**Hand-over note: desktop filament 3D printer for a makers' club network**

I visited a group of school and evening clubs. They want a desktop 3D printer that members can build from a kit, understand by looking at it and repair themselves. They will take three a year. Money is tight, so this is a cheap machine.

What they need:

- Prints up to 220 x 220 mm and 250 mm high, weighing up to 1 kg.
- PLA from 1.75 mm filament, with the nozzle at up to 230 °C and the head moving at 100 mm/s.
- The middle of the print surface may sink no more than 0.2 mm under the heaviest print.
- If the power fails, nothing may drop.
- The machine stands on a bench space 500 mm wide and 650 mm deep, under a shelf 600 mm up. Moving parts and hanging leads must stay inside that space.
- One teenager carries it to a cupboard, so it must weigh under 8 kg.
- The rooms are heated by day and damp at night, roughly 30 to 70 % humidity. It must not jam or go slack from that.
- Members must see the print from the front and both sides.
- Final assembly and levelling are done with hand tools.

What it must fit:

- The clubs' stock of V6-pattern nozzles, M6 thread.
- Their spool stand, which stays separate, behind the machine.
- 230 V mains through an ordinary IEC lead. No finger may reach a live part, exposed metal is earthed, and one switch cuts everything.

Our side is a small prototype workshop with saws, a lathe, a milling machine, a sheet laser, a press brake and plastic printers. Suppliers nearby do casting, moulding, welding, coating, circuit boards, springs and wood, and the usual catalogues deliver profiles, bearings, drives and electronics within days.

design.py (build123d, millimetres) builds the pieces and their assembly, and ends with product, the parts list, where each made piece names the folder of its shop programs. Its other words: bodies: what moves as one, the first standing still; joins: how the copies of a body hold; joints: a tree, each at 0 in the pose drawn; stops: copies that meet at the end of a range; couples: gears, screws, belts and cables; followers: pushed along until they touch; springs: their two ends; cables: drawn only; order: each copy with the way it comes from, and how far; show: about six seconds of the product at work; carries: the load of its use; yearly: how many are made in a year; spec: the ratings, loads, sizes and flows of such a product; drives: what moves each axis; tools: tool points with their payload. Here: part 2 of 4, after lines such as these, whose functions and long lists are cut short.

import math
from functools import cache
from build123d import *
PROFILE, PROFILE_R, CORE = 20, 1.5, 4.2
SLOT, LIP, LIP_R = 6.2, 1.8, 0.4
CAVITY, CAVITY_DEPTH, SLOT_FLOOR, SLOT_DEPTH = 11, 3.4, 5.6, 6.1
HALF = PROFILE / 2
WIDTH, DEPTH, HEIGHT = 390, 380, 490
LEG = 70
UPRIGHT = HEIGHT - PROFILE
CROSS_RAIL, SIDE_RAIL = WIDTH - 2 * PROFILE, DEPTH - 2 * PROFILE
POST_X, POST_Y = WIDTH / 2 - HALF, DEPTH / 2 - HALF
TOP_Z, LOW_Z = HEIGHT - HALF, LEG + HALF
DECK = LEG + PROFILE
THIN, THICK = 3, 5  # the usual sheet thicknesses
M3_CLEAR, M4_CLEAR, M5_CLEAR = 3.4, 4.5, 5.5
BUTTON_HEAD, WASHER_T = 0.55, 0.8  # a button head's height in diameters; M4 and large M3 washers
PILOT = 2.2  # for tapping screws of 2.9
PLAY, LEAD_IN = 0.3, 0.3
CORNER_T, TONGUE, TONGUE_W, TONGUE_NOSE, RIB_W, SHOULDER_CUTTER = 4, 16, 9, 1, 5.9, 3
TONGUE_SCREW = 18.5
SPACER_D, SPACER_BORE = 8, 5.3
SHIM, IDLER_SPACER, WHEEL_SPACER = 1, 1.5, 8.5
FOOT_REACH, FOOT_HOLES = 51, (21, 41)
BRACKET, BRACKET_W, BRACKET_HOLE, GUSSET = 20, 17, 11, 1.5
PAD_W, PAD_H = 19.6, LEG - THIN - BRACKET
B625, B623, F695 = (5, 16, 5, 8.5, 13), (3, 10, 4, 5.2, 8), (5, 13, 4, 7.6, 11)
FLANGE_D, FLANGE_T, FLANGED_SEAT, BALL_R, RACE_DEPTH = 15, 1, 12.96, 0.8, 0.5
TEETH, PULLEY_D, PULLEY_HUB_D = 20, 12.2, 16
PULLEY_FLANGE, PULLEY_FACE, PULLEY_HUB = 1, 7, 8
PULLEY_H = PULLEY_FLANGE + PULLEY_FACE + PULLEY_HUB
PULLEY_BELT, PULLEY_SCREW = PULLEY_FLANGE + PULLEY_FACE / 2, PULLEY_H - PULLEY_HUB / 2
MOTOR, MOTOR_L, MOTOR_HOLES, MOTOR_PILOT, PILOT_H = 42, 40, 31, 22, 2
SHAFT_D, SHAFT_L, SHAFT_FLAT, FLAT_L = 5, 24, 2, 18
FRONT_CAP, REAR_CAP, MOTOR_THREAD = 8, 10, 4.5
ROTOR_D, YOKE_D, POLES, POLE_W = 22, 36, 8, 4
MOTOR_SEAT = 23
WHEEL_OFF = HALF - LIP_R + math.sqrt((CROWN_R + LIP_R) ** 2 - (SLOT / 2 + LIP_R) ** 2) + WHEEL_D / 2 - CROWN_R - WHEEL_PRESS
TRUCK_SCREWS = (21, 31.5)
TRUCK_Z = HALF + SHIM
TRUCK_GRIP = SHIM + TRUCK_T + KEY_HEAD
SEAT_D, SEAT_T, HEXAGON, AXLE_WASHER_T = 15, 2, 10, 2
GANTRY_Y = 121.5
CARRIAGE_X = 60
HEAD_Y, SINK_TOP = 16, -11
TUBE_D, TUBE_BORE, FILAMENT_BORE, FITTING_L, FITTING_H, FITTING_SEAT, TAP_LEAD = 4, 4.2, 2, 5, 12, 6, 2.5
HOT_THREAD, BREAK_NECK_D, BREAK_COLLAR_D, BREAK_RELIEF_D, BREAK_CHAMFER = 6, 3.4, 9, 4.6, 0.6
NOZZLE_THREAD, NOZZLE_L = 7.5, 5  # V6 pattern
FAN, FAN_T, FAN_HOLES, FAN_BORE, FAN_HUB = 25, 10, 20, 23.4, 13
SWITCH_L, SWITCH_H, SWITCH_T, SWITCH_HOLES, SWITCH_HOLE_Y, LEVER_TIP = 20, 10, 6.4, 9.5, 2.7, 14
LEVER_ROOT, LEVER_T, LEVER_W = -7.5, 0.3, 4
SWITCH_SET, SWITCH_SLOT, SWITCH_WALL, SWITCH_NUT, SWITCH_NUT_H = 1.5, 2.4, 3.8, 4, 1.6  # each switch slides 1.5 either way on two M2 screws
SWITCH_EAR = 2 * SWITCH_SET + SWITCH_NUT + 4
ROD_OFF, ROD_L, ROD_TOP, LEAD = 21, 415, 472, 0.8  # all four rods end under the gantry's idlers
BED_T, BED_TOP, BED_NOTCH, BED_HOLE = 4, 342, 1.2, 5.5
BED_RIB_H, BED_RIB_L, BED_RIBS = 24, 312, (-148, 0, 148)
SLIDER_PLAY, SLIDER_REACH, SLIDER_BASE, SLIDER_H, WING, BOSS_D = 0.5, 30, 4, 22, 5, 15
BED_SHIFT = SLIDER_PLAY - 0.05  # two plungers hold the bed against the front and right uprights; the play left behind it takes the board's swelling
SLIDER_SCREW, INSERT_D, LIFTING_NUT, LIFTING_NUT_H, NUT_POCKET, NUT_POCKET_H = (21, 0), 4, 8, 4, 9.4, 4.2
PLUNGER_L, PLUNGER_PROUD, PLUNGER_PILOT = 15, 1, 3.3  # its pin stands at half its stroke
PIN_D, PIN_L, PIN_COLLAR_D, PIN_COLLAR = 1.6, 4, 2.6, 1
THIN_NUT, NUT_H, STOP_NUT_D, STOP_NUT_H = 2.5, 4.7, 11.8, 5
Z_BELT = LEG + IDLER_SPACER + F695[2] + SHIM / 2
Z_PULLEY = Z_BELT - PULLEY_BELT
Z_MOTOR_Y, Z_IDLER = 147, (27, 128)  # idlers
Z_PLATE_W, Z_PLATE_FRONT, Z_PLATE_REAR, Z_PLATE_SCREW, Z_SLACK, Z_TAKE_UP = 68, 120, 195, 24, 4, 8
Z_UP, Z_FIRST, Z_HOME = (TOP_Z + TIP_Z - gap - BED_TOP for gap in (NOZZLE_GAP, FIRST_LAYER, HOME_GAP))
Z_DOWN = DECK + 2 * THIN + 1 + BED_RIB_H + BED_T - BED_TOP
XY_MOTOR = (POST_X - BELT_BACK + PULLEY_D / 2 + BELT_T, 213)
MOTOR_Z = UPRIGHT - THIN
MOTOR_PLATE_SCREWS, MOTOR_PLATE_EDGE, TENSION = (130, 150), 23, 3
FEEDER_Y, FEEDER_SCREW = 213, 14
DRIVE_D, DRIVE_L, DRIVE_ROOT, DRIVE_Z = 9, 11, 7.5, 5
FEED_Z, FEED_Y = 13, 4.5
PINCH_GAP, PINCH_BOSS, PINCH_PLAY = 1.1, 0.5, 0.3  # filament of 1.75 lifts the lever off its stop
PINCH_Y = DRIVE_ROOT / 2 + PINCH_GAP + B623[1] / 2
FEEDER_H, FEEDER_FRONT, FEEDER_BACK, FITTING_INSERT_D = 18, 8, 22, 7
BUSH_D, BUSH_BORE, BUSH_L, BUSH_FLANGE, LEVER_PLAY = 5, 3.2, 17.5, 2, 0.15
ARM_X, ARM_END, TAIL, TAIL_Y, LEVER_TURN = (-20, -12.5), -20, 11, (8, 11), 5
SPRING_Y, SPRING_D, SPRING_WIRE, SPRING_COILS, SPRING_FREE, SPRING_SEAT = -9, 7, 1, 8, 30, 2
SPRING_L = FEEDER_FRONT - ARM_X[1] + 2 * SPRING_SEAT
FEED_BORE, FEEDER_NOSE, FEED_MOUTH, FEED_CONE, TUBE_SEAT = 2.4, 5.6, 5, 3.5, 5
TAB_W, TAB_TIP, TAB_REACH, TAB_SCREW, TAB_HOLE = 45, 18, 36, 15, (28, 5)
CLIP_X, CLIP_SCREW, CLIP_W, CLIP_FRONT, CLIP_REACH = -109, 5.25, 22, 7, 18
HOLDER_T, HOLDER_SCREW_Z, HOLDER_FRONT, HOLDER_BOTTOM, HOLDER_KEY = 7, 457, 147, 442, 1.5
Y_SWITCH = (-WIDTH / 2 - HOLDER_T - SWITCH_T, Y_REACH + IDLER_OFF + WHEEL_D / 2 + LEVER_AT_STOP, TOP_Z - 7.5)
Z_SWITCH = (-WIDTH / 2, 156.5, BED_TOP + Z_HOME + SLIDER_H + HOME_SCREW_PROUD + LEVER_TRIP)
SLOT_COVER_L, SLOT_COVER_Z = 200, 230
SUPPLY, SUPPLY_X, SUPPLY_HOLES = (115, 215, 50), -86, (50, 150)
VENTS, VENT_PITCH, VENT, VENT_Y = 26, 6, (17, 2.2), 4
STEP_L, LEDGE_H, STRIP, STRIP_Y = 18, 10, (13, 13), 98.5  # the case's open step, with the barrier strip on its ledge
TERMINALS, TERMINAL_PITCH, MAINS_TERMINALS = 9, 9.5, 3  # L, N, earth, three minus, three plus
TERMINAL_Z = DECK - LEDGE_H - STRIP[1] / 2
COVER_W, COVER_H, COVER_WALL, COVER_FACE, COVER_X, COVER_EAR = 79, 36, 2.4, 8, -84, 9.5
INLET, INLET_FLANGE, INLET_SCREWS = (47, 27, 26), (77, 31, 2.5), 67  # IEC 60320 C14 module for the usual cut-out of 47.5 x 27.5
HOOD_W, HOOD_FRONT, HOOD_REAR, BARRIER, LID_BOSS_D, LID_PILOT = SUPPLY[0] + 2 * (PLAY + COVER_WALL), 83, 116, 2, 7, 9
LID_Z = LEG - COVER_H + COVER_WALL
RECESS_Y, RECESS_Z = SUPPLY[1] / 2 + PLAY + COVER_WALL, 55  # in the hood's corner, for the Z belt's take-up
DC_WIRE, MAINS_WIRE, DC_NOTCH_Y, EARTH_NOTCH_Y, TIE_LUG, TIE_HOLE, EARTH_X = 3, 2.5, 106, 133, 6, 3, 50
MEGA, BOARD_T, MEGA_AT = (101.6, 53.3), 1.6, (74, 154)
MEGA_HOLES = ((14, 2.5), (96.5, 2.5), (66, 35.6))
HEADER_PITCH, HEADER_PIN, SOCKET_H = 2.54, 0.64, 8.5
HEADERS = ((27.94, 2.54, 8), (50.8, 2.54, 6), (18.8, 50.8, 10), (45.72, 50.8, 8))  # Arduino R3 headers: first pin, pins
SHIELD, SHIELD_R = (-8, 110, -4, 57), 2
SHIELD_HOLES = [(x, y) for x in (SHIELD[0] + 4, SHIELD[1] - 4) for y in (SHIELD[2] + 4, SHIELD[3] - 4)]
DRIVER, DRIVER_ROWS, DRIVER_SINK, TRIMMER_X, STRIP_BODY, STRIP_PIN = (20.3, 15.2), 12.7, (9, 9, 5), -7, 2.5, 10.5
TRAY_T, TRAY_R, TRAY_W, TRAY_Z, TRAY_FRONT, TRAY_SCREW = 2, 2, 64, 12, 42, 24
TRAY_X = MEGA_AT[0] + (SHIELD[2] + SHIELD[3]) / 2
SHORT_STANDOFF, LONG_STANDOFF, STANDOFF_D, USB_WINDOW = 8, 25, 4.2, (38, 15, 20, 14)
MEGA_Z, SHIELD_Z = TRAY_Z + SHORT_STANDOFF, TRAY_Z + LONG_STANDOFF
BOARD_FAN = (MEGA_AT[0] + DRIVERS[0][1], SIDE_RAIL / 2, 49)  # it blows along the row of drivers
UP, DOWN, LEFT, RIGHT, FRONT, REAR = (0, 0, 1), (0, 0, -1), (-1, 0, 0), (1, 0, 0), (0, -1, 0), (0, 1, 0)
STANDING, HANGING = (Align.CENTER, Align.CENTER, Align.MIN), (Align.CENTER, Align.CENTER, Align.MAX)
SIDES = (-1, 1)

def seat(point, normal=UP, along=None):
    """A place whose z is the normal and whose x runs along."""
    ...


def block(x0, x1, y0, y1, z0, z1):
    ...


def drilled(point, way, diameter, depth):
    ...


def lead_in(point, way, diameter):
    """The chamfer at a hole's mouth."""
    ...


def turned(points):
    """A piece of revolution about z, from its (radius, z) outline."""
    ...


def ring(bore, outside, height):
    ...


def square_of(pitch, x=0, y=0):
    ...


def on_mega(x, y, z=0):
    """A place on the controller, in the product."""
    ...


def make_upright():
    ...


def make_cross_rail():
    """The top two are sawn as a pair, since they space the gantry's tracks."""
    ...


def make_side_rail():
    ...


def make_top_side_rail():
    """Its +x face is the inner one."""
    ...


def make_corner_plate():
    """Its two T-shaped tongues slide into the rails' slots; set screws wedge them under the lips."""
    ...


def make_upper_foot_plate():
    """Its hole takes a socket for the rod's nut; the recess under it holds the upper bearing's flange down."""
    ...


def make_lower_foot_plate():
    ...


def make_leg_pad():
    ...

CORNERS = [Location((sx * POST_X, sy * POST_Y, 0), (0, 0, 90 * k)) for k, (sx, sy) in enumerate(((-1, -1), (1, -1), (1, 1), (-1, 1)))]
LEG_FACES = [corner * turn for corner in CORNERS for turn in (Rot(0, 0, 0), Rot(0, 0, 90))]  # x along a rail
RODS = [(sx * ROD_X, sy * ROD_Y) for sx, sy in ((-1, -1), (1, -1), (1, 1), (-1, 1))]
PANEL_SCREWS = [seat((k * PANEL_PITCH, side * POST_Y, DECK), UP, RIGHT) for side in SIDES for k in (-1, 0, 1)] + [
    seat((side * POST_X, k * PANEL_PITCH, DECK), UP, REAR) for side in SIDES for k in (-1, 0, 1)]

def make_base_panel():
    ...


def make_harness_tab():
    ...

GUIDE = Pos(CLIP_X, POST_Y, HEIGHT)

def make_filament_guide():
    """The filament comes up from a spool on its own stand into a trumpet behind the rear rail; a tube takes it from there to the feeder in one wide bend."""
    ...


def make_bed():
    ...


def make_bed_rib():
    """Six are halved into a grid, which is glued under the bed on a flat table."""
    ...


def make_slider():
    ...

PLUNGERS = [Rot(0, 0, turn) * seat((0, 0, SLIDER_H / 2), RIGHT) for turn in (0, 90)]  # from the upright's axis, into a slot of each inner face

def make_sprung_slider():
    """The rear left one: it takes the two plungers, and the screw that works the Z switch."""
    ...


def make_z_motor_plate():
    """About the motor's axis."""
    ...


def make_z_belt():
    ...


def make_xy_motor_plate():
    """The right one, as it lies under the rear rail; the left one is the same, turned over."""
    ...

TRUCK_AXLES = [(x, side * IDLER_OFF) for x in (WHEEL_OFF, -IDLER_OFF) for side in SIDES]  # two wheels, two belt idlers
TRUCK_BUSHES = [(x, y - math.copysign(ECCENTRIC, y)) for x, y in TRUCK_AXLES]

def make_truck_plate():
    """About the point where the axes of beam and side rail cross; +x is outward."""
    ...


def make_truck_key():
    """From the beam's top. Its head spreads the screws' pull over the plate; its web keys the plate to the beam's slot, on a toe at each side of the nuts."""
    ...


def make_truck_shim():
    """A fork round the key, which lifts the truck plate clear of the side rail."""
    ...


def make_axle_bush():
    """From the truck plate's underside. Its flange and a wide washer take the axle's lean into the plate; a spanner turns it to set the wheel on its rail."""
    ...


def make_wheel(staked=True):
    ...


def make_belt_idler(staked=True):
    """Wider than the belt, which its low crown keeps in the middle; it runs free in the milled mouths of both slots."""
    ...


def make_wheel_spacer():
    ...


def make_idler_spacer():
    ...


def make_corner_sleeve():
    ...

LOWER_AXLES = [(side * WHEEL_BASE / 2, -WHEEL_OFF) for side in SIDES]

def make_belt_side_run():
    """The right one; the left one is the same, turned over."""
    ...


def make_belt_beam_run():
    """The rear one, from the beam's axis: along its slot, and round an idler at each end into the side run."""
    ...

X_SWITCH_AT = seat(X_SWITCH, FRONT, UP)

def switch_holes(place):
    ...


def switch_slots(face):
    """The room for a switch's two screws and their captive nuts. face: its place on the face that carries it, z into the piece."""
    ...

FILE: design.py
Y_SWITCH_AT = seat(Y_SWITCH, RIGHT, UP)
Z_SWITCH_AT = seat(Z_SWITCH, LEFT, REAR) * Pos(0, 0, -SWITCH_T)
HOLDER_FACES = [place * Pos(0, 0, SWITCH_T) for place in (Y_SWITCH_AT, Z_SWITCH_AT)]


def make_switch_holder():
    """As it lies on the outer face of the rear left upright, keyed in its slot: the Y switch outside, the Z switch inside."""
    face, top, key = -WIDTH / 2, UPRIGHT - 2, RIB_W / 2 - 0.1
    ear, slots = switch_holes(Y_SWITCH_AT)[1].position, [slot for place in HOLDER_FACES for slot in switch_slots(place)]
    with BuildPart() as holder:
        add(block(face - HOLDER_T, face, HOLDER_FRONT, DEPTH / 2, HOLDER_BOTTOM, top))
        add(block(face - HOLDER_T, face, ear.Y - SWITCH_EAR / 2, ear.Y + SWITCH_EAR / 2, top, ear.Z + SWITCH_NUT))
        add([block(face, face + HOLDER_KEY, POST_Y - key, POST_Y + key, *span) for span in ((HOLDER_BOTTOM, HOLDER_SCREW_Z - 6), (HOLDER_SCREW_Z + 6, top))])
        add(drilled((face, POST_Y, HOLDER_SCREW_Z), LEFT, M4_CLEAR, THICK), mode=Mode.SUBTRACT)
        add(drilled((face - THICK, POST_Y, HOLDER_SCREW_Z), LEFT, 8.5, HOLDER_T), mode=Mode.SUBTRACT)
        add(slots, mode=Mode.SUBTRACT)
    return holder.part


# ---------------------------------------------------------------- feeder; its pieces lie about the motor's axis, from the motor's face

PIVOT = (-MOTOR_HOLES / 2, MOTOR_HOLES / 2)
PINCH_HEAD = THIN + BUSH_L + 1


def make_feeder_plate():
    with BuildPart() as plate:
        with BuildSketch():
            with Locations((0, MOTOR_PLATE_EDGE)):
                RectangleRounded(2 * MOTOR_PLATE_EDGE, FEEDER_Y + MOTOR_PLATE_EDGE - SIDE_RAIL / 2, 2, align=(Align.CENTER, Align.MAX))
            Circle(MOTOR_SEAT / 2, mode=Mode.SUBTRACT)
            with Locations(square_of(MOTOR_HOLES)):
                Circle(M3_CLEAR / 2, mode=Mode.SUBTRACT)
            with Locations([(side * FEEDER_SCREW, POST_Y - FEEDER_Y) for side in SIDES]):
                Circle(M4_CLEAR / 2, mode=Mode.SUBTRACT)
        extrude(amount=THIN)
    return plate.part


def make_feeder_body():
    """Takes the tube's fitting and the spring; the lever's tail plays in its notch. A cone in its nose catches the filament close behind the wheels."""
    tail = Vector(TAIL - PIVOT[0], TAIL_Y[1] - PIVOT[1]).rotate(Axis.Z, LEVER_TURN)
    with BuildPart() as body:
        with BuildSketch(Plane.XY.offset(THIN)) as outline:
            with Locations((FEEDER_FRONT, 0)):
                RectangleRounded(FEEDER_BACK - FEEDER_FRONT, MOTOR, 2, align=(Align.MIN, Align.CENTER))
            with Locations((FEEDER_NOSE, 0)):
                Rectangle(FEEDER_FRONT - FEEDER_NOSE, TAIL_Y[0], align=(Align.MIN, Align.MIN))
            with Locations((FEEDER_FRONT, TAIL_Y[0])):
                Rectangle(TAIL + 1 - FEEDER_FRONT, PIVOT[1] + tail.Y - TAIL_Y[0], align=(Align.MIN, Align.MIN), mode=Mode.SUBTRACT)
            with Locations(square_of(MOTOR_HOLES)[2:]):
                Circle(M3_CLEAR / 2, mode=Mode.SUBTRACT)
        extrude(amount=FEEDER_H)
        with Locations(seat((FEEDER_NOSE, FEED_Y, FEED_Z), RIGHT)):
            Cylinder(FEED_BORE / 2, MOTOR, align=STANDING, mode=Mode.SUBTRACT)
            Cone(FEED_MOUTH / 2, FEED_BORE / 2, FEED_CONE, align=STANDING, mode=Mode.SUBTRACT)
        add(drilled((FEEDER_BACK, FEED_Y, FEED_Z), LEFT, FITTING_INSERT_D, FITTING_SEAT), mode=Mode.SUBTRACT)
        add(lead_in((FEEDER_BACK, FEED_Y, FEED_Z), LEFT, FITTING_INSERT_D), mode=Mode.SUBTRACT)
        add(drilled((FEEDER_FRONT, SPRING_Y, FEED_Z), RIGHT, SPRING_D + 0.5, SPRING_SEAT), mode=Mode.SUBTRACT)
    return body.part


def make_feeder_lever():
    """A bell crank: the spring on one arm presses the bearing in the fork of the other against the filament."""
    bottom, height = THIN + BUSH_FLANGE + LEVER_PLAY, BUSH_L - BUSH_FLANGE - 2 * LEVER_PLAY
    fork, top = B623[2] + 2 * PINCH_BOSS + PINCH_PLAY, PIVOT[1] + 4.5
    floor = FEED_Z - B623[2] / 2 - PINCH_BOSS
    with BuildPart() as lever:
        with BuildSketch(Plane.XY.offset(bottom)) as outline:
            Polygon((ARM_X[0], ARM_END), (ARM_X[1], ARM_END), (ARM_X[1], TAIL_Y[0]), (-5, TAIL_Y[0]), (-3, PINCH_Y - 4), (3, PINCH_Y - 4), (5, TAIL_Y[0]),
                    (TAIL, TAIL_Y[0]), (TAIL, TAIL_Y[1]), (6.5, TAIL_Y[1]), (5, top), (ARM_X[0], top), align=None)
            fillet([v for v in outline.vertices() if math.isclose(v.X, ARM_X[0])], 3)
            with Locations(PIVOT):
                Circle(BUSH_D / 2 + LEVER_PLAY, mode=Mode.SUBTRACT)
        extrude(amount=height)
        with Locations((0, PINCH_Y, floor)):
            Cylinder(B623[1] / 2 + 1, fork, align=STANDING, mode=Mode.SUBTRACT)
        add(block(-B623[1] / 2 - 1, TAIL, 0, TAIL_Y[1] + 2, floor, floor + fork), mode=Mode.SUBTRACT)
        with Locations((0, PINCH_Y, floor), (0, PINCH_Y, floor + fork - PINCH_BOSS)):
            Cylinder(B623[3] / 2, PINCH_BOSS, align=STANDING)
        with Locations((0, PINCH_Y, PINCH_HEAD)):
            Cylinder(6 / 2, PINCH_HEAD - bottom - height, align=HANGING)
            Hole(PILOT / 2)
        add([drilled((ARM_X[0], FEED_Y, FEED_Z), RIGHT, *size) for size in ((FEED_BORE, ARM_X[1] - ARM_X[0]), (TUBE_BORE, TUBE_SEAT))], mode=Mode.SUBTRACT)
        add(drilled((ARM_X[1], SPRING_Y, FEED_Z), LEFT, SPRING_D + 0.5, SPRING_SEAT), mode=Mode.SUBTRACT)
    return lever.part


def make_lever_bush():
    bore, r = BUSH_BORE / 2, BUSH_D / 2
    return turned([(bore, 0), (SPACER_D / 2, 0), (SPACER_D / 2, BUSH_FLANGE), (r, BUSH_FLANGE), (r, BUSH_L - LEAD_IN), (r - LEAD_IN, BUSH_L), (bore, BUSH_L)])


def make_feeder_spring():
    return ring(SPRING_D - 2 * SPRING_WIRE, SPRING_D, SPRING_L)


# ---------------------------------------------------------------- electrics

COVER_SCREWS = [COVER_X + side * (COVER_W + COVER_EAR) / 2 for side in SIDES]
STEP_Y = SUPPLY[1] / 2 - STEP_L
HOOD_SIDE, COVER_SIDE = SUPPLY_X + HOOD_W / 2, COVER_X + COVER_W / 2
LID_SCREWS = [(COVER_X + side * INLET_SCREWS / 2, (DEPTH - COVER_FACE) / 2) for side in SIDES] + [
    (COVER_X + side * (COVER_W / 2 + LID_BOSS_D / 2 - 1), HOOD_REAR + LID_BOSS_D / 2 - 1) for side in SIDES]
NOTCHES = ((HOOD_SIDE, DC_NOTCH_Y, 2 * DC_WIRE + 0.5, DC_WIRE), (COVER_SIDE, EARTH_NOTCH_Y, MAINS_WIRE + 0.5, MAINS_WIRE))  # wall, middle, width, wire


def terminal_x(k):
    return SUPPLY_X + (k - TERMINALS // 2) * TERMINAL_PITCH


def cover_outline():
    """A hood round the supply's end, a box behind it for the inlet, and two bosses where they meet."""
    with BuildSketch() as outline:
        with Locations((SUPPLY_X, HOOD_FRONT)):
            Rectangle(HOOD_W, HOOD_REAR - HOOD_FRONT, align=(Align.CENTER, Align.MIN))
        with Locations((COVER_X, HOOD_REAR)):
            Rectangle(COVER_W, DEPTH / 2 - HOOD_REAR, align=(Align.CENTER, Align.MIN))
        with Locations(LID_SCREWS[2:]):
            Circle(LID_BOSS_D / 2)
    return outline.sketch


def make_terminal_cover():
    """As it hangs under the rear rail. Its hood sleeves the supply up to the panel, and a barrier parts mains from 12 V. It is wired from below, with the lid off;
    the leads leave through open notches, and are tied to a lug over each. The Z motor's plate slides into its recessed corner as the belt is tensioned."""
    outline, wall, top = cover_outline(), COVER_WALL, DECK - PLAY
    left, barrier, strip = COVER_X - COVER_W / 2, terminal_x(MAINS_TERMINALS - 0.5), DECK - LEDGE_H - STRIP[1] - PLAY
    inlet = LEG - COVER_H / 2
    with BuildPart() as cover:
        with BuildSketch(Plane.XY.offset(LID_Z)):
            add(outline)
        extrude(amount=LEG - LID_Z)
        add(block(HOOD_SIDE - HOOD_W, HOOD_SIDE, HOOD_FRONT, HOOD_REAR, LEG, top))
        add(block(left - COVER_EAR, COVER_SIDE + COVER_EAR, DEPTH / 2 - PROFILE, DEPTH / 2, LEG - THIN, LEG))
        add(block(HOOD_SIDE - HOOD_W + wall, HOOD_SIDE - wall, HOOD_FRONT, HOOD_REAR - wall, LID_Z, top), mode=Mode.SUBTRACT)
        add(block(COVER_SIDE - wall, HOOD_SIDE, RECESS_Y - wall, HOOD_REAR, RECESS_Z - wall, top))
        add(block(COVER_SIDE, HOOD_SIDE, RECESS_Y, HOOD_REAR, RECESS_Z, top), mode=Mode.SUBTRACT)
        add(block(left + wall, COVER_SIDE - wall, HOOD_REAR, DEPTH / 2 - COVER_FACE, LID_Z, LEG - wall), mode=Mode.SUBTRACT)
        add(block(left + wall, barrier - BARRIER / 2, HOOD_REAR - wall, HOOD_REAR, LID_Z, LEG - wall), mode=Mode.SUBTRACT)
        add([block(barrier - BARRIER / 2, barrier + BARRIER / 2, y + PLAY, HOOD_REAR, LID_Z, z) for y, z in ((STEP_Y, strip), (SUPPLY[1] / 2, top))])
        with Locations(seat((COVER_X, DEPTH / 2, inlet), FRONT)):
            Box(INLET[0] + 2 * PLAY, INLET[1] + 2 * PLAY, COVER_FACE, align=STANDING, mode=Mode.SUBTRACT)
        add([drilled((COVER_X + side * INLET_SCREWS / 2, DEPTH / 2, inlet), FRONT, PILOT, COVER_FACE) for side in SIDES], mode=Mode.SUBTRACT)
        add([drilled((x, POST_Y, LEG), DOWN, M4_CLEAR, THIN) for x in COVER_SCREWS], mode=Mode.SUBTRACT)
        add([drilled((*at, LID_Z), UP, PILOT, LID_PILOT) for at in LID_SCREWS], mode=Mode.SUBTRACT)
        for x, y, width, wire in NOTCHES:
            add(block(x - wall, x, y - width / 2, y + width / 2, LID_Z, LID_Z + wire + PLAY), mode=Mode.SUBTRACT)
            with BuildSketch(Plane.XY.offset(LID_Z + wire + PLAY)):
                with Locations((x + TIE_LUG / 2, y)):
                    Rectangle(TIE_LUG, width + 2 * TIE_LUG)
                    with GridLocations(0, width + TIE_LUG, 1, 2):
                        Circle(TIE_HOLE / 2, mode=Mode.SUBTRACT)
            extrude(amount=wall)
    return cover.part


def make_cover_lid():
    """Its sill closes the gap under the supply."""
    outline, inside = cover_outline(), HOOD_W / 2 - COVER_WALL - PLAY
    with BuildPart() as lid:
        with BuildSketch(Plane.XY.offset(LID_Z)):
            add(outline)
            with Locations(LID_SCREWS):
                Circle(3.2 / 2, mode=Mode.SUBTRACT)
        extrude(amount=-COVER_WALL)
        add(block(SUPPLY_X - inside, SUPPLY_X + inside, HOOD_FRONT, STEP_Y - PLAY, LID_Z, DECK - SUPPLY[2] - PLAY))
    return lid.part


BOARD_FAN_AT = seat(BOARD_FAN, REAR)
BOARD_FAN_SCREWS = [(side * FAN_HOLES / 2, side * FAN_HOLES / 2) for side in SIDES]


def make_controller_tray():
    """A Z of sheet, as it hangs under the rear rail."""
    wall, t = SIDE_RAIL / 2, TRAY_T
    x, z, w, h = USB_WINDOW
    with BuildPart() as tray:
        with BuildSketch(Plane.YZ.offset(TRAY_X)) as section:
            Polygon((TRAY_FRONT, TRAY_Z), (wall, TRAY_Z), (wall, LEG - t), (DEPTH / 2, LEG - t), (DEPTH / 2, LEG), (wall - t, LEG),
                    (wall - t, TRAY_Z + t), (TRAY_FRONT, TRAY_Z + t), align=None)
            corners = lambda *places: [v for v in section.vertices() if (round(v.X), round(v.Y)) in places]
            fillet(corners((wall, TRAY_Z), (wall - t, LEG)), TRAY_R + t)
            fillet(corners((wall, LEG - t), (wall - t, TRAY_Z + t)), TRAY_R)
        extrude(amount=TRAY_W / 2, both=True)
        with Locations([on_mega(*at) for at in (*MEGA_HOLES, *SHIELD_HOLES)]):
            Hole(STANDOFF_D / 2)
        with Locations([(TRAY_X + side * TRAY_SCREW, POST_Y) for side in SIDES]):
            Hole(M4_CLEAR / 2)
        add(block(MEGA_AT[0] + x - w / 2, MEGA_AT[0] + x + w / 2, wall - t, wall, TRAY_Z + z - h / 2, TRAY_Z + z + h / 2), mode=Mode.SUBTRACT)
        add(drilled(BOARD_FAN, FRONT, FAN_BORE, t), mode=Mode.SUBTRACT)
        add([drilled((BOARD_FAN_AT * Pos(*at)).position, FRONT, PILOT, t) for at in BOARD_FAN_SCREWS], mode=Mode.SUBTRACT)
    return tray.part


def make_driver_shield():
    with BuildPart() as shield:
        with BuildSketch():
            with Locations((SHIELD[0], SHIELD[2])):
                RectangleRounded(SHIELD[1] - SHIELD[0], SHIELD[3] - SHIELD[2], SHIELD_R, align=(Align.MIN, Align.MIN))
            with Locations(SHIELD_HOLES):
                Circle(3.2 / 2, mode=Mode.SUBTRACT)
        extrude(amount=BOARD_T)
    return shield.part


# ---------------------------------------------------------------- bought units

def make_processor_board():
    """Arduino Mega 2560."""
    length, width = MEGA
    top, half = BOARD_T + SOCKET_H, HEADER_PITCH / 2
    with BuildPart() as mega:
        add(block(0, length, 0, width, 0, BOARD_T))
        with Locations(MEGA_HOLES):
            Hole(3.2 / 2)
        add(block(-6.3, 9.7, 32, 44, BOARD_T, BOARD_T + 10.9))  # USB B socket
        add(block(-6.3, 2, 33.8, 42.2, BOARD_T + 1.5, BOARD_T + 9.3), mode=Mode.SUBTRACT)
        add(block(-1.8, 10.5, 3.3, 12.3, BOARD_T, BOARD_T + 10.9))  # barrel jack
        add(drilled((-1.8, 7.8, BOARD_T + 6.4), RIGHT, 6.3, 9), mode=Mode.SUBTRACT)
        add(block(44, 58, 20, 34, BOARD_T, BOARD_T + 1))  # ATmega2560
        add([block(x - half, x + pins * HEADER_PITCH - half, y - half, y + half, BOARD_T, top) for x, y, pins in HEADERS])
        with Locations([(x + k * HEADER_PITCH, y, top) for x, y, pins in HEADERS for k in range(pins)]):
            Box(HEADER_PIN, HEADER_PIN, SOCKET_H - 1, align=HANGING, mode=Mode.SUBTRACT)
        add([block(72.4, 92.7, 1.3, 3.8, BOARD_T, top), block(67.3, 87.6, 49.5, 52, BOARD_T, top), block(92.7, 97.8, 6.4, 52, BOARD_T, top)])
    return mega.part


def make_pin_strip(pins):
    """From its first pin, under the shield; the solder tails are left off"""
    half = HEADER_PITCH / 2
    with BuildPart() as strip:
        add(block(-half, pins * HEADER_PITCH - half, -half, half, -STRIP_BODY, 0))
        with Locations([(k * HEADER_PITCH, 0, -STRIP_BODY) for k in range(pins)]):
            Box(HEADER_PIN, HEADER_PIN, STRIP_PIN, align=HANGING)
    return strip.part


def make_stepper_driver():
    """A4988 carrier in its two socket strips, with its heat sink."""
    deck = SOCKET_H + STRIP_BODY
    with BuildPart() as driver:
        with GridLocations(0, DRIVER_ROWS, 1, 2):
            Box(DRIVER[0], STRIP_BODY, deck, align=STANDING)
        with Locations((0, 0, deck)):
            Box(*DRIVER, BOARD_T, align=STANDING)
        with Locations((TRIMMER_X, 0, deck + BOARD_T)):
            Cylinder(1.5, 1.5, align=STANDING)
        with Locations((0, 0, deck + BOARD_T)):
            Box(5, 5, 1, align=STANDING)
        with Locations((0, 0, deck + BOARD_T + 1)):
            Box(*DRIVER_SINK, align=STANDING)
        with Locations((0, 0, deck + BOARD_T + 1 + DRIVER_SINK[2])):
            with GridLocations(0, 2, 1, 4):
                Box(DRIVER_SINK[0], 1, DRIVER_SINK[2] - 1.5, align=HANGING, mode=Mode.SUBTRACT)
    return driver.part


def make_supply():
    """From the middle of the face that it hangs by."""
    w, length, h = SUPPLY
    with BuildPart() as supply:
        Box(w, length, h, align=HANGING)
        fillet(supply.edges().filter_by(Axis.Y), 1.5)
        with Locations((-w / 2 + VENT[0] / 2 + 2, VENT_Y)):
            with GridLocations(0, VENT_PITCH, 1, VENTS):
                Box(*VENT, 6, align=HANGING, mode=Mode.SUBTRACT)
        with Locations((w / 2 - VENT[0] / 2 - 1, VENT_Y)):
            with GridLocations(0, VENT_PITCH, 1, VENTS):
                Box(VENT[0] + 2, VENT[1], 9, align=HANGING, mode=Mode.SUBTRACT)
        with GridLocations(*SUPPLY_HOLES, 2, 2):
            Cylinder(4 / 2, 5, align=HANGING, mode=Mode.SUBTRACT)  # M4
        add([drilled((w / 2, side * SUPPLY_HOLES[1] / 2, -at), LEFT, 4, 4) for side in SIDES for at in (12.5, 37.5)], mode=Mode.SUBTRACT)
        with BuildSketch(Plane.XY.offset(-h)):  # fan grille
            with Locations((15, -55)):
                for radius in (28, 21, 14):
                    Circle(radius)
                    Circle(radius - 4, mode=Mode.SUBTRACT)
        extrude(amount=2, mode=Mode.SUBTRACT)
        add(block(-w / 2, w / 2, STEP_Y, length / 2, -h, -LEDGE_H), mode=Mode.SUBTRACT)
        with Locations((0, STRIP_Y, -LEDGE_H)):
            Box(TERMINALS * TERMINAL_PITCH + 1.5, *STRIP, align=HANGING)
        with Locations((0, STRIP_Y + 1, TERMINAL_Z - DECK)):
            with GridLocations(TERMINAL_PITCH, 0, TERMINALS, 1):
                Box(TERMINAL_PITCH - 1.5, *STRIP, align=HANGING, mode=Mode.SUBTRACT)
    return supply.part


def make_mains_inlet():
    """C14 inlet with fuse drawer and rocker switch; its flange stands on z = 0."""
    with BuildPart() as inlet:
        Box(*INLET, align=HANGING)
        with BuildSketch():
            RectangleRounded(*INLET_FLANGE[:2], 4)
            with GridLocations(INLET_SCREWS, 0, 2, 1):
                Circle(3.2 / 2, mode=Mode.SUBTRACT)
        extrude(amount=INLET_FLANGE[2])
        add(block(-22, -5.5, -12, 12, -14, INLET_FLANGE[2]), mode=Mode.SUBTRACT)
        add([block(x - 2, x + 2, y - 1, y + 1, -14, -1) for x, y in ((-12, -7), (-12, 7), (-16, 0))])
        add(block(-3, 6, -11, 11, INLET_FLANGE[2], INLET_FLANGE[2] + 0.6))
        add(block(10, 21, -9, 9, INLET_FLANGE[2], INLET_FLANGE[2] + 3))
    return inlet.part


def motor_slice(corner, z, height):
    with BuildPart() as body:
        with BuildSketch(Plane.XY.offset(z)) as outline:
            Rectangle(MOTOR, MOTOR)
            chamfer(outline.vertices(), corner)
        extrude(amount=height)
    return body.part


def make_motor_front():
    body = motor_slice(3.5, -FRONT_CAP, FRONT_CAP)
    with BuildPart() as cap:
        add(body)
        Cylinder(MOTOR_PILOT / 2, PILOT_H, align=STANDING)
        add(drilled((0, 0, -FRONT_CAP), UP, YOKE_D, 4), mode=Mode.SUBTRACT)
        Hole(SHAFT_D / 2 + 0.02)
        with Locations(square_of(MOTOR_HOLES)):
            Cylinder(3 / 2, MOTOR_THREAD + 0.5, align=HANGING, mode=Mode.SUBTRACT)  # M3
    return cap.part


def make_motor_stator():
    stack = MOTOR_L - FRONT_CAP - REAR_CAP
    body = motor_slice(5.5, -FRONT_CAP - stack, stack)
    with BuildPart() as stator:
        add(body)
        with BuildSketch(Plane.XY.offset(-FRONT_CAP)):
            Circle(YOKE_D / 2)
            with PolarLocations(YOKE_D / 2, POLES):
                Rectangle(YOKE_D - ROTOR_D + 2, POLE_W, mode=Mode.SUBTRACT)
            Circle(ROTOR_D / 2 + 0.2)
        extrude(amount=-stack, mode=Mode.SUBTRACT)
    return stator.part


def make_motor_coils():
    stack = MOTOR_L - FRONT_CAP - REAR_CAP
    with BuildPart() as coils:
        with Locations((0, 0, -FRONT_CAP - stack / 2)):
            with PolarLocations(ROTOR_D / 2 + 3.7, POLES):
                Box(4.4, POLE_W + 4.5, stack + 5)
                Box(5, POLE_W, stack, mode=Mode.SUBTRACT)
        with BuildSketch(Plane.XY.offset(-FRONT_CAP - stack - 2)):  # the wires from coil to coil
            Circle(YOKE_D / 2 - 2)
            Circle(YOKE_D / 2 - 4, mode=Mode.SUBTRACT)
        extrude(amount=-1.5)
    return coils.part


def make_motor_rear():
    body = motor_slice(3.5, -MOTOR_L, REAR_CAP)
    with BuildPart() as cap:
        add(body)
        add(drilled((0, 0, REAR_CAP - MOTOR_L), DOWN, YOKE_D, 4), mode=Mode.SUBTRACT)
        Hole(SHAFT_D / 2 + 0.02)
        add(block(MOTOR / 2, MOTOR / 2 + 5, -8, 8, 1 - MOTOR_L, 8 - MOTOR_L))  # socket for the leads' keyed plug
    return cap.part


def make_motor_rotor():
    with BuildPart() as rotor:
        add(drilled((0, 0, 1 - MOTOR_L), UP, SHAFT_D, MOTOR_L - 1 + SHAFT_L))
        add(drilled((0, 0, REAR_CAP - MOTOR_L), UP, ROTOR_D, MOTOR_L - FRONT_CAP - REAR_CAP))
        add(block(SHAFT_FLAT, SHAFT_D, -SHAFT_D, SHAFT_D, SHAFT_L - FLAT_L, SHAFT_L), mode=Mode.SUBTRACT)
    return rotor.part


def make_pulley():
    with BuildPart() as pulley:
        Cylinder(PULLEY_HUB_D / 2, PULLEY_FLANGE, align=STANDING)
        with BuildSketch(Plane.XY.offset(PULLEY_FLANGE)):
            Circle(PULLEY_D / 2)
            with PolarLocations(PULLEY_D / 2 - 0.15, TEETH):
                Circle(0.6, mode=Mode.SUBTRACT)
        extrude(amount=PULLEY_FACE)
        with Locations((0, 0, PULLEY_H)):
            Cylinder(PULLEY_HUB_D / 2, PULLEY_HUB, align=HANGING)
        Hole(SHAFT_D / 2)
        add([drilled((0, 0, PULLEY_SCREW), way, 3, PULLEY_HUB_D) for way in (RIGHT, REAR)], mode=Mode.SUBTRACT)  # M3
    return pulley.part


def make_drive_wheel():
    groove = FEED_Z - DRIVE_Z
    with BuildPart() as wheel:
        Cylinder(DRIVE_D / 2, DRIVE_L, align=STANDING)
        with Locations((0, 0, groove)):
            Torus(DRIVE_ROOT / 2 + 2, 2, mode=Mode.SUBTRACT)
        Hole(SHAFT_D / 2)
        add(drilled((0, 0, 3), RIGHT, 3, DRIVE_D), mode=Mode.SUBTRACT)  # M3
    return wheel.part

def race(size, radius, flanged):
    """Where a bearing's rings meet, from the top down."""
    middle = size[2] / 2
    return [(radius, middle + BALL_R), (radius - RACE_DEPTH, middle), (radius, middle - BALL_R)] if flanged else []


def make_inner_ring(size, flanged=False):
    bore, r, width = size[0] / 2, size[3] / 2, size[2]
    return turned([(bore, 0), (bore, width), (r, width), *race(size, r, flanged), (r, 0)])


def make_outer_ring(size, flanged=False):
    """With its two shields; a flange lies at z = 0."""
    r, width, bore, rim, sunk = size[1] / 2, size[2], size[3] / 2 + 0.02, size[4] / 2, 0.2
    foot = [(FLANGE_D / 2, 0), (FLANGE_D / 2, FLANGE_T), (r, FLANGE_T)] if flanged else [(r, 0)]
    return turned([(bore, sunk), (rim, sunk), (rim, 0), *foot, (r, width), (rim, width), (rim, width - sunk), (bore, width - sunk), *race(size, bore, flanged)])


def make_corner_bracket():
    """Die-cast 20 x 20 angle; its legs run along +x and -z."""
    with BuildPart() as bracket:
        with BuildSketch(Plane.XZ):
            Polygon((0, 0), (0, -BRACKET), (THIN, -BRACKET), (BRACKET, -THIN), (BRACKET, 0), align=None)
        extrude(amount=BRACKET_W / 2, both=True)
        add(block(THIN, BRACKET, GUSSET - BRACKET_W / 2, BRACKET_W / 2 - GUSSET, -BRACKET, -THIN), mode=Mode.SUBTRACT)
        add([drilled((BRACKET_HOLE, 0, 0), DOWN, M4_CLEAR, THIN), drilled((0, 0, -BRACKET_HOLE), RIGHT, M4_CLEAR, THIN)], mode=Mode.SUBTRACT)
    return bracket.part


def make_slot_nut():
    """M4 nut for slot 6, whose sprung ball keeps it where it is put; z = 0 is the extrusion's face, x runs along the slot."""
    side = [(2.9, -0.8), (2.9, -LIP), (4.75, -LIP), (4.75, -3.7), (3.65, -4.8)]
    with BuildPart() as nut:
        with BuildSketch(Plane.YZ):
            Polygon(*side[::-1], *[(-y, z) for y, z in side], align=None)
        extrude(amount=5, both=True)
        with Locations((3.6, 0, 1.2 - SLOT_DEPTH)):
            Sphere(1.2)
            Cylinder(1.2, 1, align=STANDING)
        Hole(4 / 2)
    return nut.part


def make_slot_cover():
    """Snap-in strip for slot 6, which keeps leads in; it lies like a slot nut."""
    leg, wall = SLOT / 2 - 0.1, 0.5
    side = [(leg + 1, wall), (leg + 1, 0), (leg, 0), (leg, -LIP), (leg + 0.5, -LIP), (leg + 0.5, -LIP - 0.2), (leg - 0.1, -LIP - 1.2), (leg - wall, -LIP - 1.2), (leg - wall, 0)]
    with BuildPart() as cover:
        with BuildSketch(Plane.YZ):
            Polygon(*side[::-1], *[(-y, z) for y, z in side], align=None)
        extrude(amount=SLOT_COVER_L / 2, both=True)
    return cover.part


def make_switch():
    """Flat on z = 0, terminals toward -y."""
    with BuildPart() as switch:
        add(block(-SWITCH_L / 2, SWITCH_L / 2, 0, SWITCH_H, 0, SWITCH_T))
        add([block(x - 0.3, x + 0.3, -3.5, 0, 1.6, SWITCH_T - 1.6) for x in (-8, 0, 8)])
        with Locations(switch_holes(Location())):
            Hole(2.4 / 2)
    return switch.part


def make_switch_lever():
    root, tip, heel = (LEVER_ROOT, SWITCH_H), (SWITCH_L / 2, LEVER_TIP - LEVER_T), (1 - SWITCH_L / 2, SWITCH_H)
    with BuildPart() as lever:
        with BuildSketch(Plane.XY.offset(SWITCH_T / 2)):
            Polygon(heel, root, tip, *[(x, y + LEVER_T) for x, y in (tip, root, heel)], align=None)
        extrude(amount=LEVER_W / 2, both=True)
    return lever.part


def make_fan():
    with BuildPart() as fan:
        with BuildSketch():
            RectangleRounded(FAN, FAN, 2)
            Circle(FAN_BORE / 2, mode=Mode.SUBTRACT)
            Circle(FAN_HUB / 2)
            with PolarLocations(9, 4):
                Rectangle(6.5, 1.5)
            with Locations(square_of(FAN_HOLES)):
                Circle(3 / 2, mode=Mode.SUBTRACT)
        extrude(amount=FAN_T)
    return fan.part


def make_nozzle():
    with BuildPart() as nozzle:
        Cylinder(HOT_THREAD / 2, NOZZLE_THREAD, align=STANDING)
        with BuildSketch():
            RegularPolygon(7 / 2, 6, major_radius=False)
        extrude(amount=2 - NOZZLE_L)
        with Locations((0, 0, -NOZZLE_L)):
            Cone(0.5, 2.5, 2, align=STANDING)
        Hole(0.4 / 2)
        add(drilled((0, 0, NOZZLE_THREAD), DOWN, FILAMENT_BORE, NOZZLE_THREAD + NOZZLE_L - 2), mode=Mode.SUBTRACT)
    return nozzle.part


def make_tube_fitting():
    with BuildPart() as fitting:
        Cylinder(6 / 2, FITTING_L, align=HANGING)  # M6
        with BuildSketch():
            RegularPolygon(10 / 2, 6, major_radius=False)
        extrude(amount=8)
        Cylinder(4.5, FITTING_H, align=STANDING)
        Hole(TUBE_D / 2)
    return fitting.part


def make_rod(diameter, length):
    """Studding or a cartridge, from z = 0 down."""
    return turned([(0, 0), (0, -length), (diameter / 2 - 0.3, -length), (diameter / 2, 0.3 - length), (diameter / 2, -0.3), (diameter / 2 - 0.3, 0)])


def make_lead_sleeve():
    return turned([(0, 0), (0, -17), (3.8, -17), (3.8, -4), (2.2, 0)])


def make_lead_plug():
    with BuildPart() as plug:
        Box(9, 6, 15, align=HANGING)
        fillet(plug.edges().filter_by(Axis.Z), 1.5)
    return plug.part


def screw(diameter, length, head, key, socket):
    """A screw under the outline of its head, with a hexagon socket."""
    r, top = diameter / 2, head[-1][1]
    body = turned([(0, -length), (0.77 * r, -length), (r, 0.24 * r - length), *head, (0, top)])
    with BuildPart() as piece:
        add(body)
        with BuildSketch(Plane.XY.offset(top)):
            RegularPolygon(key / 2, 6, major_radius=False)
        extrude(amount=-socket, mode=Mode.SUBTRACT)
    return piece.part


def make_cap_screw(d, length):
    r, key = {2: (1.9, 1.5), 3: (2.75, 2.5), 5: (4.25, 4)}[d]
    return screw(d, length, [(d / 2, 0), (r, 0), (r, 0.9 * d), (0.9 * r, d)], key, d / 2)


def make_button_screw(d, length):
    r, h, key = 0.95 * d, BUTTON_HEAD * d, {3: 2, 4: 2.5, 5: 3}[d]
    return screw(d, length, [(d / 2, 0), (r, 0), (r, 0.15 * h), (0.9 * r, 0.4 * h), (0.68 * r, 0.75 * h), (0.4 * r, h)], key, 0.6 * h)


def make_pan_screw():
    return screw(4, 8, [(2, 0), (4, 0), (4, 1.4), (3.4, 2.4), (2.4, 3.1)], 3, 1.8)


def make_set_screw(length):
    return screw(3, length, [(1.5, 0)], 1.5, 0.4 * length)


def make_tapping_screw(d, length):
    r, h = 0.95 * d, 0.83 * d
    body = turned([(0, -length), (0.1 * d, -length), (d / 2, 0.8 * d - length), (d / 2, 0), (r, 0), (r, 0.58 * h), (0.66 * r, h), (0, h)])
    with BuildPart() as piece:
        add(body)
        with Locations((0, 0, h)):
            with PolarLocations(0, 2, angular_range=180):
                Box(d, d / 5, h / 2, align=HANGING, mode=Mode.SUBTRACT)
    return piece.part


def make_insert(d, outside, length):
    return turned([(d / 2, 0), (d / 2, -length), (outside / 2, -length), (outside / 2, 0)])


def make_nut(height=NUT_H, collar=0, d=5, flats=8):
    """With a collar it holds a nylon ring."""
    r, corner, c = flats / 2, 0.59 * flats, d / 10
    chamfers = turned([(d / 2, 0), (r, 0), (corner, c), (corner, height - c), (r, height), (d / 2, height)])
    with BuildPart() as nut:
        with BuildSketch():
            RegularPolygon(r, 6, major_radius=False)
        extrude(amount=height)
        add(chamfers, mode=Mode.INTERSECT)
        if collar:
            with Locations((0, 0, height)):
                Cone(3.75, 3.2, collar, align=STANDING)
            Hole(d / 2)
    return nut.part


def make_stop_nut():
    """A flange nut; its flange lies at z = 0."""
    hexagon, flange = make_nut(STOP_NUT_H), turned([(5 / 2, 0), (STOP_NUT_D / 2, 0), (STOP_NUT_D / 2, 1), (4, 1.7), (5 / 2, 1.7)])
    with BuildPart() as nut:
        add([hexagon, flange])
    return nut.part


def make_lifting_nut():
    with BuildPart() as nut:
        Box(LIFTING_NUT, LIFTING_NUT, LIFTING_NUT_H, align=STANDING)
        Hole(5 / 2)
    return nut.part


def make_plunger():
    """From the tip of its pin; the spring inside is left out"""
    body = screw(4, PLUNGER_L, [(2, 0)], 2, 2)
    with BuildPart() as plunger:
        with Locations((0, 0, PLUNGER_PROUD + PLUNGER_L)):
            add(body)
        add(drilled((0, 0, 0), UP, PIN_D + 0.1, PIN_L), mode=Mode.SUBTRACT)
        add(drilled((0, 0, PIN_L - PLUNGER_PROUD), UP, PIN_COLLAR_D + 0.1, PIN_COLLAR + 2 * PLUNGER_PROUD), mode=Mode.SUBTRACT)
    return plunger.part


def make_plunger_pin():
    with BuildPart() as pin:
        Cylinder(PIN_D / 2, PIN_L, align=STANDING)
        fillet(pin.edges().sort_by(Axis.Z)[0], PIN_D / 3)
        add(drilled((0, 0, PIN_L), UP, PIN_COLLAR_D, PIN_COLLAR))
    return pin.part


# ---------------------------------------------------------------- places

FLIP = seat((0, 0, 0), DOWN, REAR)  # turns a corner piece over about its diagonal
OVER = Rot(180, 0, 0)
GANTRY = Pos(0, GANTRY_Y, TOP_Z)
CARRIAGE = Pos(CARRIAGE_X, GANTRY_Y, TOP_Z)
HEAD = CARRIAGE * Pos(0, HEAD_Y)
TRUCKS = [GANTRY * Rot(0, 0, turn) * Pos(POST_X, 0) for turn in (180, 0)]
FEEDER = Pos(0, FEEDER_Y, MOTOR_Z)
FEEDER_OUTLET = FEEDER * seat((FEEDER_BACK, FEED_Y, FEED_Z), RIGHT)
MOTORS = [Location((-XY_MOTOR[0], XY_MOTOR[1], MOTOR_Z)), Location((*XY_MOTOR, MOTOR_Z), (0, 0, 180)),
          Location((0, Z_MOTOR_Y, LEG - THICK), (0, 0, -90)), FEEDER]  # A, B, Z and E
PULLEYS = [motor * Pos(0, 0, z - motor.position.Z - PULLEY_BELT) for motor, z in zip(MOTORS, (TOP_Z, TOP_Z, Z_BELT))] + [
    corner * Pos(ROD_OFF, ROD_OFF, Z_PULLEY) for corner in CORNERS]
PULLEY_SCREWS = [pulley * seat(Vector(way) * (r + 5) + (0, 0, PULLEY_SCREW), way) for k, pulley in enumerate(PULLEYS)
                 for way, r in ((RIGHT, SHAFT_FLAT if k < 3 else SHAFT_D / 2), (REAR, SHAFT_D / 2))]

# Wheels lie about their bearing's middle, z toward the plate that carries them
Y_WHEELS = [truck * Pos(*at) for truck in TRUCKS for at in TRUCK_AXLES[:2]]
BELT_IDLERS = [truck * Pos(*at) for truck in TRUCKS for at in TRUCK_AXLES[2:]]
X_WHEELS = [CARRIAGE * seat((x, 0, z), FRONT) for x, z in ((0, WHEEL_OFF), *LOWER_AXLES)]
ROLLERS = Y_WHEELS + X_WHEELS + BELT_IDLERS
AXLES = Y_WHEELS + BELT_IDLERS
AXLE_BUSHES = [truck * Location((x, y, TRUCK_Z), (0, 0, 180 * (y < 0))) for pair in (TRUCK_BUSHES[:2], TRUCK_BUSHES[2:]) for truck in TRUCKS for x, y in pair]

BED = Pos(BED_SHIFT, -BED_SHIFT, BED_TOP)
RIBS = [BED * Rot(0, 0, turn) * seat((0, at, -BED_T - BED_RIB_H / 2), way) for turn, way in ((90, REAR), (0, FRONT)) for at in BED_RIBS]
SPRUNG = BED * CORNERS[3]
PLUNGER_TIPS = [SPRUNG * place * Pos(0, 0, HALF - SLOT_DEPTH - BED_SHIFT) for place in PLUNGERS]
# The bed's stops are nuts locked on two rods, so that a stalled drive squeezes only what lies between them and the lifting nut
Z_STOPS = [Pos(*RODS[2], BED_TOP + Z_UP + SLIDER_H), Pos(*RODS[3], BED_TOP + Z_DOWN - BED_T) * OVER]
ROD_TOP_NUT, ROD_FOOT_NUT = DECK + THIN + FLANGE_T, LEG - THIN - FLANGE_T

# Pairs of flanged bearings lie about the belt's middle: the two front idlers, then the two beside the Z motor. A rod's two have their flanges outward,
# under its nuts, of which the lock nut only takes up the end play. Its pulley lies free between them: with the pulley's screws slack, a spanner turns that rod alone to level the bed
IDLERS = [Pos(side * POST_X, -POST_Y, TOP_Z) for side in SIDES] + [Pos(side * Z_IDLER[0], Z_IDLER[1], Z_BELT) for side in SIDES]
IDLER_HALF = F695[2] + SHIM / 2
FLANGED = [idler * turn * Pos(0, 0, -IDLER_HALF) for idler in IDLERS for turn in (Location(), OVER)] + [
    place for x, y in RODS for place in (Pos(x, y, ROD_FOOT_NUT), Pos(x, y, ROD_TOP_NUT) * OVER)]

CORNER_PLATES = [corner * place for corner in CORNERS for place in (Pos(0, 0, HEIGHT), Pos(0, 0, UPRIGHT) * FLIP)]
TONGUES = [plate * Pos(*at, -SLOT_DEPTH) for plate in CORNER_PLATES for at in ((TONGUE_SCREW, 0), (0, TONGUE_SCREW))]
is_y_stop = lambda tongue: tongue.position.Z > TOP_Z and math.isclose(abs(tongue.position.X), POST_X)
Y_STOPS = [tongue * Pos(0, 0, 8) for tongue in TONGUES if is_y_stop(tongue)]
TONGUE_SCREWS = [tongue * Pos(0, 0, 6) for tongue in TONGUES if not is_y_stop(tongue)]
SWITCHES = [CARRIAGE * X_SWITCH_AT, Y_SWITCH_AT, Z_SWITCH_AT]
SWITCH_SEATS = [hole for face in (SWITCHES[0] * Rot(0, 180, 0), *HOLDER_FACES) for hole in switch_holes(face)]
CONTROLLER = Location((*MEGA_AT, 0), (0, 0, -90))
PIN_STRIPS = [CONTROLLER * Pos(x, y, SHIELD_Z) for x, y, _ in HEADERS]
INLET_AT = seat((COVER_X, DEPTH / 2, LEG - COVER_H / 2), REAR)
SLOT_COVERS = [seat((-WIDTH / 2, POST_Y, SLOT_COVER_Z), LEFT, UP), seat((POST_X, DEPTH / 2, SLOT_COVER_Z), REAR, UP)]
PADS = [face * seat((HALF, 0, PAD_H / 2), RIGHT, UP) for face in LEG_FACES]

# Each M4 screw into a slot nut: its job, its place on the extrusion's face, and the thickness that it clamps
under_rear = lambda x, z: seat((x, POST_Y, z), DOWN)
FIXINGS = [(job, place, grip) for job, places, grip in (
    ("lower foot", [face * seat((FOOT_HOLES[1], 0, LEG), DOWN) for face in LEG_FACES], THIN),
    ("bracket", [face * seat((FOOT_HOLES[0], 0, LEG), DOWN) for face in LEG_FACES], 2 * THIN),
    ("bracket", [face * seat((HALF, 0, LEG - THIN - BRACKET_HOLE), RIGHT, UP) for face in LEG_FACES], THIN),
    ("pad", PADS, THIN),
    ("z motor", [under_rear(side * Z_PLATE_SCREW, LEG) for side in SIDES], THICK),
    ("tray", [under_rear(TRAY_X + side * TRAY_SCREW, LEG) for side in SIDES], TRAY_T + WASHER_T),
    ("cover", [under_rear(x, LEG) for x in COVER_SCREWS], THIN),
    ("earth", [under_rear(EARTH_X, LEG)], THIN),
    ("panel", PANEL_SCREWS, THIN),
    ("upper foot", [face * Pos(u, 0, DECK) for face in LEG_FACES for u in FOOT_HOLES], 2 * THIN),
    ("holder", [seat((-WIDTH / 2, POST_Y, HOLDER_SCREW_Z), LEFT, UP)], THICK),
    ("xy motor", [under_rear(side * x, UPRIGHT) for side in SIDES for x in MOTOR_PLATE_SCREWS], THIN),
    ("feeder", [under_rear(side * FEEDER_SCREW, UPRIGHT) for side in SIDES], THIN),
    ("tabs", [Pos(x + side * half, POST_Y, HEIGHT) for x, half in ((0, TAB_SCREW), (CLIP_X, CLIP_SCREW)) for side in SIDES], THIN),
    ("truck", [truck * Pos(-at, 0, HALF) for truck in TRUCKS for at in TRUCK_SCREWS], TRUCK_GRIP),
) for place in places]
SHORT_FIXINGS, LONG_FIXINGS, TRUCK_FIXINGS = ([f for f in FIXINGS if low < f[2] <= high] for low, high in ((0, THIN), (THIN, 2 * THIN), (2 * THIN, TRUCK_GRIP)))


if __name__ == "__main__":
    upright, cross_rail, side_rail, top_side_rail = make_upright(), make_cross_rail(), make_side_rail(), make_top_side_rail()
    corner_plate, bracket, leg_pad, slot_nut = make_corner_plate(), make_corner_bracket(), make_leg_pad(), make_slot_nut()
    lower_foot, upper_foot, slider, bed_rib = make_lower_foot_plate(), make_upper_foot_plate(), make_slider(), make_bed_rib()
    plunger, plunger_pin = make_plunger(), make_plunger_pin()
    motor_front, stator, coils, motor_rear, rotor = make_motor_front(), make_motor_stator(), make_motor_coils(), make_motor_rear(), make_motor_rotor()
    motor_plate, pulley, side_run, beam_run = make_xy_motor_plate(), make_pulley(), make_belt_side_run(), make_belt_beam_run()
    truck_plate, truck_key, truck_shim, wheel, belt_idler = make_truck_plate(), make_truck_key(), make_truck_shim(), make_wheel(), make_belt_idler()
    wheel_inner, wheel_outer, flanged_inner, flanged_outer = make_inner_ring(B625), make_outer_ring(B625), make_inner_ring(F695, flanged=True), make_outer_ring(F695, flanged=True)
    wheel_spacer, idler_spacer, axle_bush, sleeve = make_wheel_spacer(), make_idler_spacer(), make_axle_bush(), make_corner_sleeve()
    shim, m5_washer, m4_washer, bed_washer = ring(5, SPACER_D, SHIM), ring(5.3, 10, 1), ring(4.3, 9, WASHER_T), ring(3.2, 9, WASHER_T)
    insert, short_standoff, long_standoff = make_insert(3, INSERT_D, SLIDER_BASE), ring(3, STANDOFF_D, SHORT_STANDOFF), ring(3, STANDOFF_D, LONG_STANDOFF)
    rod, lifting_nut, stop_nut, thin_nut, lock_nut = make_rod(5, ROD_L), make_lifting_nut(), make_stop_nut(), make_nut(THIN_NUT), make_nut(collar=1.5)
    truck_screw, truck_washer = make_button_screw(4, 16), ring(5.3, SEAT_D, AXLE_WASHER_T)
    short_screw, long_screw, pan_screw, button_m3x8 = make_button_screw(4, 8), make_button_screw(4, 10), make_pan_screw(), make_button_screw(3, 8)
    corner_screw, z_idler_screw, axle, lower_axle = make_button_screw(5, 30), make_button_screw(5, 25), make_cap_screw(5, 30), make_cap_screw(5, 18)
    m3x6, m3x8, m3x25, set_m3x5, set_m3x6 = make_button_screw(3, 6), make_cap_screw(3, 8), make_cap_screw(3, 25), make_set_screw(5), make_set_screw(6)
    tapping, mount_screw, fan_screw = make_tapping_screw(2.9, 9.5), make_tapping_screw(2.9, 13), make_tapping_screw(2.9, 38)
    switch, switch_lever, switch_screw, switch_nut = make_switch(), make_switch_lever(), make_cap_screw(2, 12), make_nut(SWITCH_NUT_H, d=2, flats=SWITCH_NUT)
    fitting, slot_cover, fan, long_tapping, driver, pin_strip = make_tube_fitting(), make_slot_cover(), make_fan(), make_tapping_screw(2.9, 16), make_stepper_driver(), make_pin_strip(8)
    pinch = FEEDER * Pos(0, PINCH_Y, FEED_Z - B623[2] / 2)
    bearing_half = B625[2] / 2

    assembly = Compound(children=[
        # frame
        *[corner * Pos(0, 0, UPRIGHT / 2) * upright for corner in CORNERS],  # Upright
        *[seat((0, side * POST_Y, z), RIGHT) * cross_rail for z in (LOW_Z, TOP_Z) for side in SIDES],  # Cross rail
        *[seat((side * POST_X, 0, LOW_Z), REAR) * side_rail for side in SIDES],  # Side rail
        *[seat((side * POST_X, 0, TOP_Z), REAR, (-side, 0, 0)) * top_side_rail for side in SIDES],  # Top side rail
        *[place * corner_plate for place in CORNER_PLATES],  # Corner plate
        *[place * set_m3x6 for place in TONGUE_SCREWS],  # Tongue screw
        *[place * m3x8 for place in Y_STOPS],  # Y stop screw
        *[corner * Pos(0, 0, UPRIGHT + CORNER_T) * sleeve for corner in CORNERS[2:]],  # Corner sleeve
        *[corner * Pos(0, 0, HEIGHT) * corner_screw for corner in CORNERS],  # Corner screw
        *[corner * Pos(0, 0, LEG - THIN) * lower_foot for corner in CORNERS],  # Lower foot plate
        *[corner * Pos(0, 0, DECK + THIN) * upper_foot for corner in CORNERS],  # Upper foot plate
        *[face * Pos(HALF, 0, LEG - THIN) * bracket for face in LEG_FACES],  # Corner bracket
        *[place * leg_pad for place in PADS],  # Leg pad
        Pos(0, 0, DECK) * make_base_panel(),  # Base panel-1
        Pos(0, POST_Y, HEIGHT) * make_harness_tab(),  # Harness tab-1
        GUIDE * make_filament_guide(),  # Filament guide-1
        *[place * slot_nut for _, place, _ in FIXINGS],  # Slot nut
        *[place * Pos(0, 0, grip) * short_screw for _, place, grip in SHORT_FIXINGS],  # Frame screw
        *[place * Pos(0, 0, grip) * long_screw for _, place, grip in LONG_FIXINGS],  # Long frame screw
        *[place * Pos(0, 0, grip) * truck_screw for _, place, grip in TRUCK_FIXINGS],  # Truck screw
        # motors, pulleys and idlers
        *[place * motor_front for place in MOTORS],  # Motor front cap
        *[place * stator for place in MOTORS],  # Motor stator
        *[place * coils for place in MOTORS],  # Motor coils
        *[place * motor_rear for place in MOTORS],  # Motor rear cap
        *[place * rotor for place in MOTORS],  # Motor rotor
        Pos(0, 0, UPRIGHT) * Rot(0, 180, 0) * motor_plate,  # XY motor plate-1
        Pos(0, 0, MOTOR_Z) * motor_plate,  # XY motor plate-2
        *[place * Pos(*at, THIN) * m3x6 for place in MOTORS[:2] for at in square_of(MOTOR_HOLES)],  # Motor screw
        FEEDER * Pos(*square_of(MOTOR_HOLES)[0], THIN) * m3x6,  # Motor screw-9
        Pos(0, Z_MOTOR_Y, LEG - THICK) * make_z_motor_plate(),  # Z motor plate-1
        *[MOTORS[2] * Pos(*at, THICK) * button_m3x8 for at in square_of(MOTOR_HOLES)],  # Z motor screw
        *[place * pulley for place in PULLEYS],  # Pulley
        *[place * set_m3x5 for place in PULLEY_SCREWS],  # Pulley screw
        *[place * flanged_inner for place in FLANGED],  # Flanged bearing inner ring
        *[place * flanged_outer for place in FLANGED],  # Flanged bearing outer ring
        *[place * Pos(0, 0, -SHIM / 2) * shim for place in IDLERS],  # Idler shim
        *[place * turn * Pos(0, 0, IDLER_HALF) * idler_spacer for place in IDLERS[:2] for turn in (OVER, Location())],  # Idler spacer
        *[place * OVER * Pos(0, 0, IDLER_HALF) * idler_spacer for place in IDLERS[2:]],  # Idler spacer
        *[place * Pos(0, 0, bearing_half) * idler_spacer for place in AXLES],  # Idler spacer
        *[place * Pos(0, 0, IDLER_HALF) * z_idler_screw for place in IDLERS[2:]],  # Z idler screw
        *[place * OVER * Pos(0, 0, Z_BELT - LEG + THICK) * lock_nut for place in IDLERS[2:]],  # Z idler nut
        # Z stage
        *[Pos(x, y, ROD_TOP) * rod for x, y in RODS],  # Z rod
        *[Pos(x, y, ROD_TOP_NUT) * thin_nut for x, y in RODS],  # Rod thin nut
        *[Pos(x, y, ROD_FOOT_NUT) * OVER * lock_nut for x, y in RODS],  # Rod lock nut
        *[place * stop_nut for place in Z_STOPS],  # Z stop nut
        *[place * Pos(0, 0, STOP_NUT_H) * thin_nut for place in Z_STOPS],  # Jam nut
        Pos(0, 0, Z_BELT) * make_z_belt(),  # Z belt-1
        BED * Pos(0, 0, -BED_T) * make_bed(),  # Bed-1
        *[place * bed_rib for place in RIBS],  # Bed rib
        *[BED * corner * slider for corner in CORNERS[:3]],  # Slider
        SPRUNG * make_sprung_slider(),  # Sprung slider-1
        *[place * plunger for place in PLUNGER_TIPS],  # Spring plunger
        *[place * plunger_pin for place in PLUNGER_TIPS],  # Spring plunger pin
